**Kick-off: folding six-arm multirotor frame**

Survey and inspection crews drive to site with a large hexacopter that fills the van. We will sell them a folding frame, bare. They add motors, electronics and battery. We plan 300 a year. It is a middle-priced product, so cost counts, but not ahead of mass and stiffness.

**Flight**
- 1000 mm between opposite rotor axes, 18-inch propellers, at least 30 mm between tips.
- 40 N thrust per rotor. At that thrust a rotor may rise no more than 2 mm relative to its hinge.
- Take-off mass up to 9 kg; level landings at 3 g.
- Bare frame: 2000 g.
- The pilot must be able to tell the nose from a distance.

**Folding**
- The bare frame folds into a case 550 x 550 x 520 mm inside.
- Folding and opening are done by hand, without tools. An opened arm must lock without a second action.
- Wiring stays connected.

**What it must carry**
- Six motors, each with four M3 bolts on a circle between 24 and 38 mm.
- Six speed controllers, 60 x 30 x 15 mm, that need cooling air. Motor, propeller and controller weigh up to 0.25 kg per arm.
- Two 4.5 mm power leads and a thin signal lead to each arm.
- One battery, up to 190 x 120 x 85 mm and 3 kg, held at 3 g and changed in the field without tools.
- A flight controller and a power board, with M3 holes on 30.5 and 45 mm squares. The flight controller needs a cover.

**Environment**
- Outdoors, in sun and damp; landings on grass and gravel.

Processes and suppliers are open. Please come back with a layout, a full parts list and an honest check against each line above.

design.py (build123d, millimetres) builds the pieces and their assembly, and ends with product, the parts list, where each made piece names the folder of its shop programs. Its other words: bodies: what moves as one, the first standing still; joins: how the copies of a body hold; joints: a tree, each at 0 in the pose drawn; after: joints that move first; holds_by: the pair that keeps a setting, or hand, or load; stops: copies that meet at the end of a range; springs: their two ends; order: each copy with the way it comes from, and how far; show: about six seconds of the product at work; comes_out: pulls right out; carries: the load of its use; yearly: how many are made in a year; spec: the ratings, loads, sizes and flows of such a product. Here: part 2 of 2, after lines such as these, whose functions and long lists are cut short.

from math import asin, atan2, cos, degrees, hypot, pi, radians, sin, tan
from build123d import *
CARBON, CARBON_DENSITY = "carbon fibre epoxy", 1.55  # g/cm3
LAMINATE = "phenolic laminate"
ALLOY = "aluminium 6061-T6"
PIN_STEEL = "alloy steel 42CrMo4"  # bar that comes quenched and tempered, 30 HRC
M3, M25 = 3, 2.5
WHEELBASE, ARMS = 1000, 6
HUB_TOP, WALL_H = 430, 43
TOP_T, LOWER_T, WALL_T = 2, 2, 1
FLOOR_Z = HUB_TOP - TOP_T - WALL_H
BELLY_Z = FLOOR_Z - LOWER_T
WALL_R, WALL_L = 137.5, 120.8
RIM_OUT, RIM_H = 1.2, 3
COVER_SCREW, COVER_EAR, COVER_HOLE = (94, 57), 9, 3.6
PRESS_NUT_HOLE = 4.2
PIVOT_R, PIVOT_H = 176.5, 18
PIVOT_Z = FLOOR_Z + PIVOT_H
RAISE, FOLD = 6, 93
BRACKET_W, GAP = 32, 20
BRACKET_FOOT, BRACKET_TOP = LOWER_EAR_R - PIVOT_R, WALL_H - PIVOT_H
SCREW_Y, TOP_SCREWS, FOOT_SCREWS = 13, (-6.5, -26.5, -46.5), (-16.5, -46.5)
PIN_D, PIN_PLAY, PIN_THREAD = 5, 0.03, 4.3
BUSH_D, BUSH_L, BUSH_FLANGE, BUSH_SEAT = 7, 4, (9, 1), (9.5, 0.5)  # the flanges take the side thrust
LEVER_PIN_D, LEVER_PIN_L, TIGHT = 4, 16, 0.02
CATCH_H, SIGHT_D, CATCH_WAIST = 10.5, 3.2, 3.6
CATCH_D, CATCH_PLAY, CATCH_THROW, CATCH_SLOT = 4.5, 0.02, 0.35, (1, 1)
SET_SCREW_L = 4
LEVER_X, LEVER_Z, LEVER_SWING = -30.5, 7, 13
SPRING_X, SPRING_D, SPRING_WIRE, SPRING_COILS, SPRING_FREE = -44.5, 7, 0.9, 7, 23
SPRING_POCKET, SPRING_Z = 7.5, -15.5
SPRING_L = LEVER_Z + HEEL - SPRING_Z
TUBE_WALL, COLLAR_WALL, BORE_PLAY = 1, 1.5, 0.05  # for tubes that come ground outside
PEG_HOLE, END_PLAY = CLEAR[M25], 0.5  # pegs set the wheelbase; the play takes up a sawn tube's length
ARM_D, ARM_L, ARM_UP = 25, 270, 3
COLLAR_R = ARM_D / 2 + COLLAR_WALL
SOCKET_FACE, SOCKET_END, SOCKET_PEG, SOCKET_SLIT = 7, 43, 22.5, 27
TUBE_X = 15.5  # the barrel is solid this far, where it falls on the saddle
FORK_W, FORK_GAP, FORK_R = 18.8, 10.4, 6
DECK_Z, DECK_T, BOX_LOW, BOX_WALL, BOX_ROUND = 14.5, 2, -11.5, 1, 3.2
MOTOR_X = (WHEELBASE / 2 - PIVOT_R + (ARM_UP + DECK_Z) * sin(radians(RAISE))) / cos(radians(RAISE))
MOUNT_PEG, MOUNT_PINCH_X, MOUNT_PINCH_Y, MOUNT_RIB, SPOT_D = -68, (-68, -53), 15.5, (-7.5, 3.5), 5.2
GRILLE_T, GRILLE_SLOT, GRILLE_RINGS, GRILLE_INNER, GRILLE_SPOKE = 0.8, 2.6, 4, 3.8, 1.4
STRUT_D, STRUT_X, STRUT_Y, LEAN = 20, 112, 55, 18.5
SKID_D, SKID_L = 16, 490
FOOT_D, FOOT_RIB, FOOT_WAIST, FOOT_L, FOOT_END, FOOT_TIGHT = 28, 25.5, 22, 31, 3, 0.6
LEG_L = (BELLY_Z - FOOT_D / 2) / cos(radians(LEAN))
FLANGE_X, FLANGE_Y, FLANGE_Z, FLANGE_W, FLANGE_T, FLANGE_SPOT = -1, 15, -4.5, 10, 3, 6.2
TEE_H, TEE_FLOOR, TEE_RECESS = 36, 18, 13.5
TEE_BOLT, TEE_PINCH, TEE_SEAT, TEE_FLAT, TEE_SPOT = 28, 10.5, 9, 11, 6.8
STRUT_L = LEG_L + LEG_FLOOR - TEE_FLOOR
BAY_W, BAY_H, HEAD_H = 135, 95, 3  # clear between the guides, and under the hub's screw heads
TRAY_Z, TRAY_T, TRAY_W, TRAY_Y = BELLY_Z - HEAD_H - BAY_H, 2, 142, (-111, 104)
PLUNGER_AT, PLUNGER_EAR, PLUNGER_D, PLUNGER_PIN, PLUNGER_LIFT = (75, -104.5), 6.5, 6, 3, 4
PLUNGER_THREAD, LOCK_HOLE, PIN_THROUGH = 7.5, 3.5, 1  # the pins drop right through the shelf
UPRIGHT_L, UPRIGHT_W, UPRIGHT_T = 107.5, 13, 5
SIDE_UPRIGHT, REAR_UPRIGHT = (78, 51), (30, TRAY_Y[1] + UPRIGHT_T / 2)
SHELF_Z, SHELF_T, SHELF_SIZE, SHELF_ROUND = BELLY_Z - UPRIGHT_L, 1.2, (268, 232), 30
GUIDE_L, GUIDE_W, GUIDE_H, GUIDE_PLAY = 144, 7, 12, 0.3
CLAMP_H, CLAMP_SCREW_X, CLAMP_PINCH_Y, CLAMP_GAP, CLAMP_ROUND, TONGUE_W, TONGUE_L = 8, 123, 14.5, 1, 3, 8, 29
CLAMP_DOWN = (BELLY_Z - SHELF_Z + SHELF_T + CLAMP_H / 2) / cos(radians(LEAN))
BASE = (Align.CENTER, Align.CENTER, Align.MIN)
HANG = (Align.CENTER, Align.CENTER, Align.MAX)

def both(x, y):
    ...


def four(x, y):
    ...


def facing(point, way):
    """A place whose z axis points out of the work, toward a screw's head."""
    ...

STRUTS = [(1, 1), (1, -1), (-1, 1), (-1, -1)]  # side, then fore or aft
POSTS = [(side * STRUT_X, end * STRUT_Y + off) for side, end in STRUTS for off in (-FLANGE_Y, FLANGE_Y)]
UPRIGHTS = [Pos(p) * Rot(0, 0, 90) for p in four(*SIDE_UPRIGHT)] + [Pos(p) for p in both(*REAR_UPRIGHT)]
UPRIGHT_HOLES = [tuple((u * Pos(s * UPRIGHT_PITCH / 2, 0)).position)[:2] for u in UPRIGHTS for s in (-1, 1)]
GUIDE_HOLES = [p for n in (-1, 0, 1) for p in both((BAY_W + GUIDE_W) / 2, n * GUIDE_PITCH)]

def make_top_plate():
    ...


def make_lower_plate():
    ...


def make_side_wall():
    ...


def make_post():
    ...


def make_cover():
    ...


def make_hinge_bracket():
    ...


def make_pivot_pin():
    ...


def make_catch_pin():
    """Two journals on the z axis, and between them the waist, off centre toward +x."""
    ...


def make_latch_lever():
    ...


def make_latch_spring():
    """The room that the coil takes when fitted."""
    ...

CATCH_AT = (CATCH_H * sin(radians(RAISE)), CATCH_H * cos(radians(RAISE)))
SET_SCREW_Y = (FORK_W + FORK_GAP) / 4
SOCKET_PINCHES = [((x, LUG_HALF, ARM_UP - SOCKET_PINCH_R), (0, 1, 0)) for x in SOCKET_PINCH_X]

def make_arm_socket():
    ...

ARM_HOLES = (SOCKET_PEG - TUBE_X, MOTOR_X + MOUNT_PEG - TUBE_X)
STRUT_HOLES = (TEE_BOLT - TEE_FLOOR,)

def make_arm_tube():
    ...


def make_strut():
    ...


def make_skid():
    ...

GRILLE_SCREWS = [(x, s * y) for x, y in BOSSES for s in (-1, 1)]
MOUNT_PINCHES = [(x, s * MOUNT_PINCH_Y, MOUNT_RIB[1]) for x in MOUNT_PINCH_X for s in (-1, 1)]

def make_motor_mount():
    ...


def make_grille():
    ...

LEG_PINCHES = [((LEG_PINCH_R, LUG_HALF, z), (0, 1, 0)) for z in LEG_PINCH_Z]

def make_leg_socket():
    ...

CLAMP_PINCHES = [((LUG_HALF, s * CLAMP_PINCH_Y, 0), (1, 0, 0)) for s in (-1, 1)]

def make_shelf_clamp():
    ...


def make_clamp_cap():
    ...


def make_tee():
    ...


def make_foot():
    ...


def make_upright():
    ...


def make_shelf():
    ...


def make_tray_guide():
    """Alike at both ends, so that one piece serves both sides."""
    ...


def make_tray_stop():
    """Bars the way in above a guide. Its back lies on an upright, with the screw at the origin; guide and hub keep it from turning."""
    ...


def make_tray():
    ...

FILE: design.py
# Bought parts
def make_plunger_body():
    with BuildPart() as body:
        with BuildSketch():
            RegularPolygon(4, 6, major_radius=False)
        extrude(amount=2.3)
        Cylinder(2.8, 7.5, align=BASE)
        Cylinder(PLUNGER_D / 2, PLUNGER_THREAD, align=HANG)
        Hole(PLUNGER_PIN / 2 + 0.03)
        Cylinder(2.1, PLUNGER_LIFT + 1, align=BASE, mode=Mode.SUBTRACT)
    return body.part


def make_ring_pin():
    tip = SHELF_Z - SHELF_T - PIN_THROUGH - TRAY_Z
    with BuildPart() as pin:
        with Locations((0, 0, tip)):
            Cylinder(PLUNGER_PIN / 2, 12 - tip, align=BASE)
        chamfer(pin.edges().filter_by(GeomType.CIRCLE), 0.3)
        Cylinder(2.05, 1, align=BASE)
        with Locations(Pos(0, 0, 10.3) * Rot(0, 52, 0) * Pos(7.8, 0, 0)):
            Torus(7.8, 0.8)
    return pin.part


def make_cap_screw(d, length):
    head, key = {M3: (5.5, 2.5), M25: (4.5, 2)}[d]
    with BuildPart() as screw:
        Cylinder(head / 2, d, align=BASE)
        Cylinder(d / 2, length, align=HANG)
        ends = screw.edges().filter_by(GeomType.CIRCLE).sort_by(Axis.Z)
        chamfer([ends[0], ends[-1]], d / 10)
        with BuildSketch(Plane.XY.offset(d)):
            RegularPolygon(key / 2, 6, major_radius=False)
        extrude(amount=-0.55 * d, mode=Mode.SUBTRACT)
    return screw.part


def make_button_screw(length):
    with BuildPart() as screw:
        with BuildSketch(Plane.XZ):
            with BuildLine():
                Polyline((0.95, 1.4), (0, 1.4), (0, -length), (M25 / 2, -length), (M25 / 2, 0), (2.35, 0), (2.35, 0.25))
                RadiusArc((2.35, 0.25), (0.95, 1.4), -2.6)
            make_face()
        revolve(axis=Axis.Z)
        with BuildSketch(Plane.XY.offset(1.4)):
            RegularPolygon(0.75, 6, major_radius=False)
        extrude(amount=-1, mode=Mode.SUBTRACT)
    return screw.part


def make_set_screw(length):
    with BuildPart() as screw:
        Cylinder(M25 / 2, length, align=HANG)
        chamfer(screw.edges().sort_by(Axis.Z)[0], 0.3)
        with BuildSketch():
            RegularPolygon(0.65, 6, major_radius=False)
        extrude(amount=-1.5, mode=Mode.SUBTRACT)
    return screw.part


def make_bush():
    with BuildPart() as bush:
        Cylinder(BUSH_FLANGE[0] / 2, BUSH_FLANGE[1], align=BASE)
        Cylinder(BUSH_D / 2, BUSH_L - BUSH_FLANGE[1], align=HANG)
        Hole(PIN_D / 2)
        ends = bush.edges().filter_by(GeomType.CIRCLE).group_by(Axis.Z)
        chamfer(ends[0] + ends[-1], 0.2)
    return bush.part


def make_washer(hole, outside, thickness):
    with BuildPart() as washer:
        Cylinder(outside / 2, thickness, align=BASE)
        Hole(hole / 2)
    return washer.part


def make_nut(d, flats, height):
    with BuildPart() as nut:
        with BuildSketch():
            RegularPolygon(flats / 2, 6, major_radius=False)
        extrude(amount=height)
        Hole(d / 2)
    return nut.part


def make_lock_nut():
    with BuildPart() as nut:
        add(make_nut(M25, 5, 2))
        Cylinder(4.5 / 2, 2.75, align=BASE)
        Hole(M25 / 2)
    return nut.part


def make_press_nut():
    with BuildPart() as nut:
        Cylinder(6.3 / 2, 1.5, align=BASE)
        Cylinder(PRESS_NUT_HOLE / 2, 0.9, align=HANG)
        Hole(M3 / 2)
    return nut.part


def make_dowel(d, length):
    with BuildPart() as dowel:
        Cylinder(d / 2, length, align=BASE)
        chamfer(dowel.edges().filter_by(GeomType.CIRCLE), 0.3)
    return dowel.part


# Places in the frame
UP, DOWN, OVER = (0, 0, 1), (0, 0, -1), Rot(180, 0, 0)
HINGES = [Rot(0, 0, k * 360 / ARMS) * Pos(PIVOT_R, 0, PIVOT_Z) for k in range(ARMS)]
LEVERS = [h * Pos(LEVER_X, 0, LEVER_Z) for h in HINGES]
SOCKETS = [h * Rot(0, -RAISE, 0) for h in HINGES]
MOUNTS = [s * Pos(MOTOR_X, 0, ARM_UP) for s in SOCKETS]
BLACK_ARMS = 4  # the last two arms are red and mark the nose
WALLS = [Rot(0, 0, (k + 0.5) * 360 / ARMS) * Plane.YZ.offset(WALL_R - WALL_T / 2).location * Pos(0, FLOOR_Z) for k in range(ARMS)]
LEGS = [Pos(side * STRUT_X, end * STRUT_Y, BELLY_Z) * Rot(0, 0, 90 - 90 * side) * Rot(0, -LEAN, 0) for side, end in STRUTS]
CLAMPS = [leg * Pos(0, 0, -CLAMP_DOWN) for leg in LEGS]
TEES = [leg * Pos(0, 0, -LEG_L) for leg in LEGS]
SKIDS = both(STRUT_X + LEG_L * sin(radians(LEAN)), 0)
PLUNGERS = [Pos(*p, TRAY_Z) * Rot(0, 0, 0 if p[0] > 0 else 180) for p in both(*PLUNGER_AT)]
STOPS = [Pos(side * (SIDE_UPRIGHT[0] - UPRIGHT_T / 2), -SIDE_UPRIGHT[1], SHELF_Z + UPRIGHT_L / 2) * Rot(0, 0, 90 - 90 * side) for side in (1, -1)]

if __name__ == "__main__":
    wall, post, bracket, pivot, lever = make_side_wall(), make_post(), make_hinge_bracket(), make_pivot_pin(), make_latch_lever()
    spring, socket, arm, mount, grille = make_latch_spring(), make_arm_socket(), make_arm_tube(), make_motor_mount(), make_grille()
    leg_socket, strut, clamp, cap, tee = make_leg_socket(), make_strut(), make_shelf_clamp(), make_clamp_cap(), make_tee()
    skid, foot, upright, guide, stop = make_skid(), make_foot(), make_upright(), make_tray_guide(), make_tray_stop()
    plunger, ring_pin, press_nut, button = make_plunger_body(), make_ring_pin(), make_press_nut(), make_button_screw(4)
    m3 = {length: make_cap_screw(M3, length) for length in (6, 8, 10)}
    m25 = {length: make_cap_screw(M25, length) for length in (3, 6, 10, 20, 25)}
    washer, bush, set_screw = make_washer(2.7, 6, 0.5), make_bush(), make_set_screw(SET_SCREW_L)
    nut, thin_nut, catch_pin, lever_pin = make_lock_nut(), make_nut(PLUNGER_D, 10, 3), make_catch_pin(), make_dowel(LEVER_PIN_D, LEVER_PIN_L)
    assembly = Compound(children=[
        Pos(0, 0, BELLY_Z) * make_lower_plate(),  # Lower plate-1
        Pos(0, 0, HUB_TOP - TOP_T) * make_top_plate(),  # Top plate-1
        *[w * wall for w in WALLS],  # Side wall
        *[Pos(*p, FLOOR_Z) * post for p in POSTS],  # Post
        *[Pos(*p, HUB_TOP) * m3[6] for p in POSTS],  # Post screw
        Pos(0, 0, HUB_TOP) * make_cover(),  # Cover-1
        *[Pos(*p, HUB_TOP - TOP_T) * OVER * press_nut for p in four(*COVER_SCREW)],  # Press nut
        *[Pos(*p, HUB_TOP + RIM_H) * m3[8] for p in four(*COVER_SCREW)],  # Cover screw
        *[h * bracket for h in HINGES],  # Hinge bracket
        *[h * Pos(x, y, BRACKET_TOP + TOP_T) * m3[6] for h in HINGES for x in TOP_SCREWS for y in (-SCREW_Y, SCREW_Y)],  # Top screw
        *[h * Pos(x, y, -PIVOT_H - LOWER_T) * OVER * m3[6] for h in HINGES for x in FOOT_SCREWS for y in (-SCREW_Y, SCREW_Y)],  # Lower screw
        *[h * facing((0, BRACKET_W / 2, 0), (0, 1, 0)) * pivot for h in HINGES],  # Pivot pin
        *[h * facing((0, -BRACKET_W / 2, 0), (0, -1, 0)) * washer for h in HINGES],  # Pivot washer
        *[h * facing((0, -BRACKET_W / 2 - 0.5, 0), (0, -1, 0)) * button for h in HINGES],  # Pivot screw
        *[p * lever for p in LEVERS],  # Latch lever
        *[p * facing((0, -LEVER_PIN_L / 2, 0), (0, 1, 0)) * lever_pin for p in LEVERS],  # Lever pin
        *[h * Pos(SPRING_X, 0, SPRING_Z) * spring for h in HINGES],  # Latch spring
        *[s * socket for s in SOCKETS],  # Arm socket
        *[h * Plane((0, 0, CATCH_H), x_dir=UP, z_dir=(0, -1, 0)).location * catch_pin for h in HINGES],  # Catch pin
        *[s * facing((CATCH_AT[0] - (CATCH_D - CATCH_PLAY) / 2 - SET_SCREW_L, SET_SCREW_Y, CATCH_AT[1]), (-1, 0, 0)) * set_screw for s in SOCKETS],  # Catch screw
        *[h * facing((0, s * (FORK_W / 2 - BUSH_SEAT[1]), 0), (0, s, 0)) * bush for h in HINGES for s in (-1, 1)],  # Pivot bush
        *[s * facing(*p) * m25[10] for s in SOCKETS for p in SOCKET_PINCHES],  # Socket screw
        *[s * facing((SOCKET_PEG, 0, ARM_UP + n * COLLAR_R), (0, 0, n)) * m25[3] for s in SOCKETS for n in (1, -1)],  # Socket lock screw
        *[s * Pos(TUBE_X, 0, ARM_UP) * arm for s in SOCKETS],  # Arm tube
        *[m * mount for m in MOUNTS[:BLACK_ARMS]],  # Motor mount
        *[m * mount for m in MOUNTS[BLACK_ARMS:]],  # Front motor mount
        *[m * Pos(p) * m25[10] for m in MOUNTS for p in MOUNT_PINCHES],  # Mount screw
        *[m * facing((MOUNT_PEG, 0, n * COLLAR_R), (0, 0, n)) * m25[3] for m in MOUNTS for n in (1, -1)],  # Mount lock screw
        *[m * Pos(0, 0, BOX_LOW - GRILLE_T) * grille for m in MOUNTS],  # Grille
        *[m * Pos(*p, BOX_LOW - GRILLE_T) * OVER * m25[6] for m in MOUNTS for p in GRILLE_SCREWS],  # Grille screw
        *[p * leg_socket for p in LEGS],  # Leg socket
        *[Pos(*p, BELLY_Z - FLANGE_T) * OVER * m3[10] for p in POSTS],  # Flange screw
        *[leg * facing(*p) * m25[10] for leg in LEGS for p in LEG_PINCHES],  # Leg screw
        *[t * Pos(0, 0, TEE_FLOOR) * Rot(0, -90, 0) * strut for t in TEES],  # Strut
        *[c * clamp for c in CLAMPS],  # Shelf clamp
        *[c * cap for c in CLAMPS],  # Clamp cap
        *[c * facing(*p) * m25[10] for c in CLAMPS for p in CLAMP_PINCHES],  # Clamp screw
        *[t * tee for t in TEES],  # Tee
        *[t * facing((TEE_FLAT, 0, TEE_BOLT), (1, 0, 0)) * m25[25] for t in TEES],  # Tee bolt
        *[t * facing((-TEE_FLAT, 0, TEE_BOLT), (-1, 0, 0)) * nut for t in TEES],  # Tee nut
        *[t * facing((-TEE_SEAT, 0, TEE_PINCH), (-1, 0, 0)) * m25[20] for t in TEES],  # Tee screw
        *[Pos(x, -SKID_L / 2, FOOT_D / 2) * Rot(0, 0, 90) * skid for x, _ in SKIDS],  # Skid
        *[facing((x, s * (SKID_L / 2 + FOOT_END), FOOT_D / 2), (0, -s, 0)) * foot for x, _ in SKIDS for s in (1, -1)],  # Foot
        Pos(0, 0, SHELF_Z - SHELF_T) * make_shelf(),  # Shelf-1
        *[Pos(side * CLAMP_SCREW_X, end * STRUT_Y, SHELF_Z) * m3[8] for side, end in STRUTS],  # Shelf screw
        *[Pos(0, 0, SHELF_Z + UPRIGHT_L / 2) * u * upright for u in UPRIGHTS],  # Upright
        *[Pos(*p, FLOOR_Z) * m25[6] for p in UPRIGHT_HOLES],  # Upright top screw
        *[Pos(*p, SHELF_Z - SHELF_T) * OVER * m25[6] for p in UPRIGHT_HOLES],  # Upright foot screw
        *[Rot(0, 0, turn) * Pos((BAY_W + GUIDE_W) / 2, 0, SHELF_Z) * guide for turn in (0, 180)],  # Tray guide
        *[Pos(*p, SHELF_Z - SHELF_T) * OVER * m3[8] for p in GUIDE_HOLES],  # Guide screw
        *[p * stop for p in STOPS],  # Tray stop
        *[p * facing((UPRIGHT_T, 0, 0), (1, 0, 0)) * m25[10] for p in STOPS],  # Stop screw
        Pos(0, 0, TRAY_Z - TRAY_T) * make_tray(),  # Tray-1
        *[p * plunger for p in PLUNGERS],  # Plunger body
        *[p * ring_pin for p in PLUNGERS],  # Ring pin
        *[p * Pos(0, 0, -TRAY_T) * OVER * thin_nut for p in PLUNGERS],  # Plunger nut
    ])


def point(place, *at):
    return [round(v, 4) for v in (place * Pos(*at)).position]


def way(place, *along):
    return [round(v, 6) for v in (place * Pos(*along)).position - place.position]


def copies(name, count, group=0):
    """The copies of one group, where each group has so many."""
    return [f"{name}-{group * count + n + 1}" for n in range(count)]


def one(name, k):
    return f"{name}-{k + 1}"


def mount_of(k):
    return one("Motor mount", k) if k < BLACK_ARMS else one("Front motor mount", k - BLACK_ARMS)


def put(names, along, travel):
    return {"put": [names] if isinstance(names, str) else names, "from": list(along), "travel": travel}


def hinge_steps(k):
    h, bushes = HINGES[k], copies("Pivot bush", 2, k)
    left, right = way(h, 0, 1, 0), way(h, 0, -1, 0)
    fork = [{"put": [one("Arm socket", k)]}, put(bushes[0], right, 10), put(bushes[1], left, 10),
            put(one("Catch pin", k), right, 25), put(one("Catch screw", k), way(SOCKETS[k], -1, 0, 0), 8)]
    return [{"group": f"fork {k + 1}", "steps": fork},
            {"group": f"hinge {k + 1}", "steps": [
                {"put": [one("Hinge bracket", k)]}, put(f"@fork {k + 1}", way(SOCKETS[k], 1, 0, 0), 30),
                put(one("Pivot pin", k), left, 40), put(one("Pivot washer", k), right, 10), put(one("Pivot screw", k), right, 12),
                put(one("Latch spring", k), UP, 45), put(one("Latch lever", k), UP, 65), put(one("Lever pin", k), left, 35)]},
            put(f"@hinge {k + 1}", UP, 50), put(copies("Lower screw", 4, k), DOWN, 12)]


def arm_steps(k):
    out, up, down, left = (way(SOCKETS[k], *v) for v in ((1, 0, 0), UP, DOWN, (0, 1, 0)))
    locks = [*copies("Socket lock screw", 2, k), *copies("Mount lock screw", 2, k)]
    return [put(one("Arm tube", k), out, 40), put(mount_of(k), out, 40), put(locks[0::2], up, 8), put(locks[1::2], down, 8),
            put(copies("Socket screw", 2, k), left, 14), put(copies("Mount screw", 4, k), up, 22),
            put(one("Grille", k), down, 10), put(copies("Grille screw", 4, k), down, 10)]


def gear_steps(side):
    """With the frame on its back. Each strut is bolted in its tee and stands loose in its socket; the skid is passed
    through both tees, which turns them into line, and only then is anything clamped."""
    leg, pair, feet = LEGS[2 * side], (2 * side, 2 * side + 1), copies("Foot", 2, side)
    out, inward, down = way(leg, 1, 0, 0), way(leg, -1, 0, 0), way(leg, *DOWN)
    return [*[step for n in pair for step in (
        {"group": f"leg {n + 1}", "steps": [{"put": [one("Strut", n)]}, put(one("Tee", n), down, 25), put(one("Tee bolt", n), out, 30)]},
        put(f"@leg {n + 1}", down, 140))],
        put(one("Skid", side), (0, -1, 0), 330), put(copies("Tee screw", 2, side), inward, 25), put(copies("Tee nut", 2, side), inward, 6),
        put(copies("Leg screw", 4, side), way(leg, 0, 1, 0), 14), put(copies("Clamp cap", 2, side), out, 15), put(copies("Clamp screw", 4, side), out, 14),
        put(feet[0], (0, 1, 0), 35), put(feet[1], (0, -1, 0), 35)]


def made(folder, material, finish):
    return {"folder": folder, "material": material, "finish": finish}


def carbon_tube(d, length, holes=()):
    size = f"roll-wrapped 3K carbon fibre tube {d} x {d - 2 * TUBE_WALL}, ground h8, cut to {round(length, 1)}"
    drilling = f", cross-drilled {PEG_HOLE} at " + " and ".join(f"{round(x, 1):g}" for x in holes) if holes else ""
    grams = pi * (d - TUBE_WALL) * TUBE_WALL * length * CARBON_DENSITY / 1000
    return {"bought": size + drilling, "material": CARBON, "finish": WRAP, "grams": round(grams, 1)}


def black(size):
    return {"bought": size, "finish": "blackened steel"}


WEAVE, WRAP, ANODISED, RED = "#303136 plastic", "#202125 plastic", "#1d1e21 anodised", "#c8302c anodised"
PLUNGER = "index plunger M6, pin 3, sprung, with pull ring"
EVERY = range(ARMS)
LATCHES = lambda angle: {f"latch {k + 1}": angle for k in EVERY}

FOLDS = lambda angle: {f"fold {k + 1}": angle for k in EVERY}
PINS = lambda lift: {"ring pin 1": lift, "ring pin 2": lift}
THRUST, BATTERY = 40, 90  # newtons: one rotor at full power; 3 kg at 3 g

product = {
    "name": "Folding carbon fibre hexacopter frame, 1000 mm",
    "yearly": 300,
    "pieces": {
        "Lower plate": made("lower_plate", LAMINATE, WEAVE),
        "Top plate": made("top_plate", LAMINATE, WEAVE),
        "Side wall": made("side_wall", LAMINATE, WEAVE),
        "Post": made("post", ALLOY, ANODISED),
        "Cover": made("cover", "ASA", "#26282d plastic"),
        "Hinge bracket": made("hinge_bracket", ALLOY, ANODISED),
        "Pivot pin": made("pivot_pin", PIN_STEEL, "nickel"),
        "Catch pin": made("catch_pin", PIN_STEEL, "nickel"),
        "Latch lever": made("latch_lever", "aluminium 7075-T6", RED),
        "Latch spring": made("latch_spring", "spring steel", "blackened steel"),
        "Arm socket": made("arm_socket", ALLOY, ANODISED),
        "Arm tube": carbon_tube(ARM_D, ARM_L, ARM_HOLES),
        "Motor mount": made("motor_mount", ALLOY, ANODISED),
        "Front motor mount": made("motor_mount", ALLOY, RED),
        "Grille": made("grille", LAMINATE, WEAVE),
        "Leg socket": made("leg_socket", ALLOY, ANODISED),
        "Strut": carbon_tube(STRUT_D, STRUT_L, STRUT_HOLES),
        "Shelf clamp": made("shelf_clamp", ALLOY, ANODISED),
        "Clamp cap": made("clamp_cap", ALLOY, ANODISED),
        "Tee": made("tee", ALLOY, ANODISED),
        "Skid": carbon_tube(SKID_D, SKID_L),
        "Foot": made("foot", "rubber EPDM", "black rubber"),
        "Shelf": made("shelf", CARBON, WEAVE),
        "Upright": made("upright", ALLOY, ANODISED),
        "Tray guide": made("tray_guide", "acetal (POM)", "black plastic"),
        "Tray stop": made("tray_stop", "acetal (POM)", "black plastic"),
        "Tray": made("tray", CARBON, WEAVE),
        "Plunger body": {"bought": PLUNGER, "finish": "stainless steel", "material": "stainless steel 303", "grams": 2,
                         "threads": [{"male": True, "d": PLUNGER_D, "pitch": 1, "from": [0, 0, 0], "to": [0, 0, -PLUNGER_THREAD]}]},
        "Ring pin": {"bought": PLUNGER, "finish": "stainless steel", "material": "stainless steel 303", "grams": 2},
        "Plunger nut": {"bought": "ISO4035 M6", "finish": "stainless steel"},
        "Press nut": {"bought": "CLINCH M3"},  # laminate takes the broaching kind, whose knurled shank cuts its own seat
        "Lever pin": {"bought": f"ISO2338 {LEVER_PIN_D}x{LEVER_PIN_L}"},
        "Pivot bush": {"bought": f"flanged bronze bush {PIN_D}x{BUSH_D}x{BUSH_L}, flange {BUSH_FLANGE[0]}x{BUSH_FLANGE[1]}", "finish": "bronze",
                       "material": "phosphor bronze", "grams": 0.9},
        "Catch screw": black(f"ISO4026 M2.5x{SET_SCREW_L}"),
        "Pivot washer": black("ISO7089 M2.5"),
        "Pivot screw": black("ISO7380 M2.5x4"),
        "Tee nut": black("ISO10511 M2.5"),
        "Tee bolt": black("ISO4762 M2.5x25"),
        "Tee screw": black("ISO4762 M2.5x20"),
        "Flange screw": black("ISO4762 M3x10"),
        **{name: black("ISO4762 M3x6") for name in ("Top screw", "Lower screw", "Post screw")},
        **{name: black("ISO4762 M3x8") for name in ("Cover screw", "Shelf screw", "Guide screw")},
        **{name: black("ISO4762 M2.5x3") for name in ("Socket lock screw", "Mount lock screw")},  # pegs in shear; they clamp nothing
        **{name: black("ISO4762 M2.5x6") for name in ("Grille screw", "Upright top screw", "Upright foot screw")},
        **{name: black("ISO4762 M2.5x10") for name in ("Socket screw", "Mount screw", "Leg screw", "Clamp screw", "Stop screw")},
    },
    "bodies": {
        "frame": ["Lower plate-1"],
        **{f"arm {k + 1}": [mount_of(k), *(one(name, k) for name in ("Arm socket", "Catch pin", "Catch screw", "Arm tube", "Grille")),
                            *(c for name in ("Pivot bush", "Socket screw", "Socket lock screw", "Mount lock screw") for c in copies(name, 2, k)),
                            *copies("Mount screw", 4, k), *copies("Grille screw", 4, k)] for k in EVERY},
        **{f"lever {k + 1}": [one("Latch lever", k)] for k in EVERY},
        "tray": ["Tray-1", *copies("Plunger body", 2), *copies("Plunger nut", 2)],
        **{f"pin {n + 1}": [one("Ring pin", n)] for n in range(2)},
    },
    "joins": [
        *[[one("Lever pin", k), one("Hinge bracket", k), "press"] for k in EVERY],
        *[[bush, one("Arm socket", k), "press"] for k in EVERY for bush in copies("Pivot bush", 2, k)],
        *[[one("Arm tube", k), collar, "clamp"] for k in EVERY for collar in (one("Arm socket", k), mount_of(k))],
        *[[one("Strut", n), one(collar, n), "clamp"] for n in range(4) for collar in ("Leg socket", "Tee", "Shelf clamp", "Clamp cap")],
        *[[one("Skid", n // 2), one("Tee", n), "clamp"] for n in range(4)],
        *[[one("Foot", n), one("Skid", n // 2), "press"] for n in range(4)],
        *[[one("Press nut", n), "Top plate-1", "press"] for n in range(4)],
    ],
    "joints": [
        *[{"name": f"latch {k + 1}", "type": "hinge", "on": "frame", "moves": f"lever {k + 1}", "at": point(LEVERS[k], 0, 0, 0),
           "axis": way(HINGES[k], 0, -1, 0), "range": [0, LEVER_SWING]} for k in EVERY],
        # The lever is pulled only to let an arm down; a rising arm lifts the hook by its ramp and latches itself
        *[{"name": f"fold {k + 1}", "type": "hinge", "on": "frame", "moves": f"arm {k + 1}", "at": point(HINGES[k], 0, 0, 0),
           "axis": way(HINGES[k], 0, 1, 0), "range": [0, FOLD], "after": {f"latch {k + 1}": LEVER_SWING},
           "holds_by": [one("Latch lever", k), one("Catch pin", k)]} for k in EVERY],
        # The tray comes out while the two front arms are open. It is drawn and pushed home by its two rings, held up.
        {"name": "tray", "type": "slide", "on": "frame", "moves": "tray", "at": [0, 0, TRAY_Z], "axis": [0, -1, 0],
         "range": [0, TRAY_Y[1] + GUIDE_L / 2], "comes_out": True, "after": PINS(PLUNGER_LIFT), "holds_by": ["Ring pin-1", "Shelf-1"]},
        *[{"name": f"ring pin {n + 1}", "type": "slide", "on": "tray", "moves": f"pin {n + 1}", "at": point(PLUNGERS[n], 0, 0, 0),
           "axis": list(UP), "range": [0, PLUNGER_LIFT]} for n in range(2)],
    ],
    "stops": [
        *[{"joint": f"fold {k + 1}", "at": end, "between": [one("Arm socket", k), one("Hinge bracket", k)]} for k in EVERY for end in (0, FOLD)],
        *[{"joint": f"latch {k + 1}", "at": end, "between": [one("Latch lever", k), one("Hinge bracket", k)]} for k in EVERY for end in (0, LEVER_SWING)],
        {"joint": "tray", "at": 0, "between": ["Tray-1", "Upright-5"]},
        *[{"joint": f"ring pin {n + 1}", "at": end, "between": [one("Ring pin", n), one("Plunger body", n)]} for n in range(2) for end in (0, PLUNGER_LIFT)],
    ],
    "springs": [{"copy": one("Latch spring", k), "from": ["frame", point(HINGES[k], SPRING_X, 0, SPRING_Z)],
                 "to": [f"lever {k + 1}", point(HINGES[k], SPRING_X, 0, SPRING_Z + SPRING_L)]} for k in EVERY],
    "order": [
        {"put": ["Lower plate-1"]},
        put(copies("Post", 8), UP, 10), put(copies("Leg socket", 4), DOWN, 10), put(copies("Flange screw", 8), DOWN, 40),
        put(copies("Upright", 6), DOWN, 10), put(copies("Upright top screw", 12), UP, 10),
        *[step for n, p in enumerate(STOPS) for step in (
            put(one("Tray stop", n), way(p, -1, 0, 0), 30), put(one("Stop screw", n), way(p, 1, 0, 0), 15))],
        *[step for k in EVERY for step in hinge_steps(k)],
        put(copies("Side wall", ARMS), UP, 50),
        {"group": "top", "steps": [{"put": ["Top plate-1"]}, put(copies("Press nut", 4), DOWN, 5)]},
        put("@top", UP, 25), put(copies("Top screw", 36) + copies("Post screw", 8), UP, 10),
        {"group": "shelf", "steps": [{"put": ["Shelf-1"]}, put(copies("Tray guide", 2), UP, 10), put(copies("Guide screw", 6), DOWN, 12),
                                     put(copies("Shelf clamp", 4), DOWN, 10), put(copies("Shelf screw", 4), UP, 12)]},
        put("@shelf", DOWN, 30), put(copies("Upright foot screw", 12), DOWN, 10),
        *gear_steps(0), *gear_steps(1),
        *[step for k in EVERY for step in arm_steps(k)],
        # The plungers go into the tray on the bench, and it slides in with their pins lifted
        put("Tray-1", (0, -1, 0), 230), put(copies("Plunger nut", 2), (0, -1, 0), 20),
        *[put([one("Plunger body", n), one("Ring pin", n)], UP, 15) for n in range(2)],
        put("Cover-1", UP, 20), put(copies("Cover screw", 4), UP, 40),
    ],
    "show": [
        {"move": LATCHES(LEVER_SWING), "seconds": 0.4}, {"move": FOLDS(FOLD), "seconds": 1.6}, {"move": FOLDS(0), "seconds": 1.6},
        {"move": LATCHES(0), "seconds": 0.3}, {"move": PINS(PLUNGER_LIFT), "seconds": 0.3},
        {"move": {"tray": 130}, "seconds": 0.9}, {"move": {"tray": 0}, "seconds": 0.9}, {"move": PINS(0), "seconds": 0.3},
    ],
    "carries": [{"on": ["Tray-1"], "newtons": BATTERY}],
    "spec": {"grams": 2000,
             "loads": [{"on": mount_of(k), "newtons": THRUST, "way": way(MOUNTS[k], *UP), "at": point(MOUNTS[k], 0, 0, DECK_Z)} for k in (0, 4)]},
}
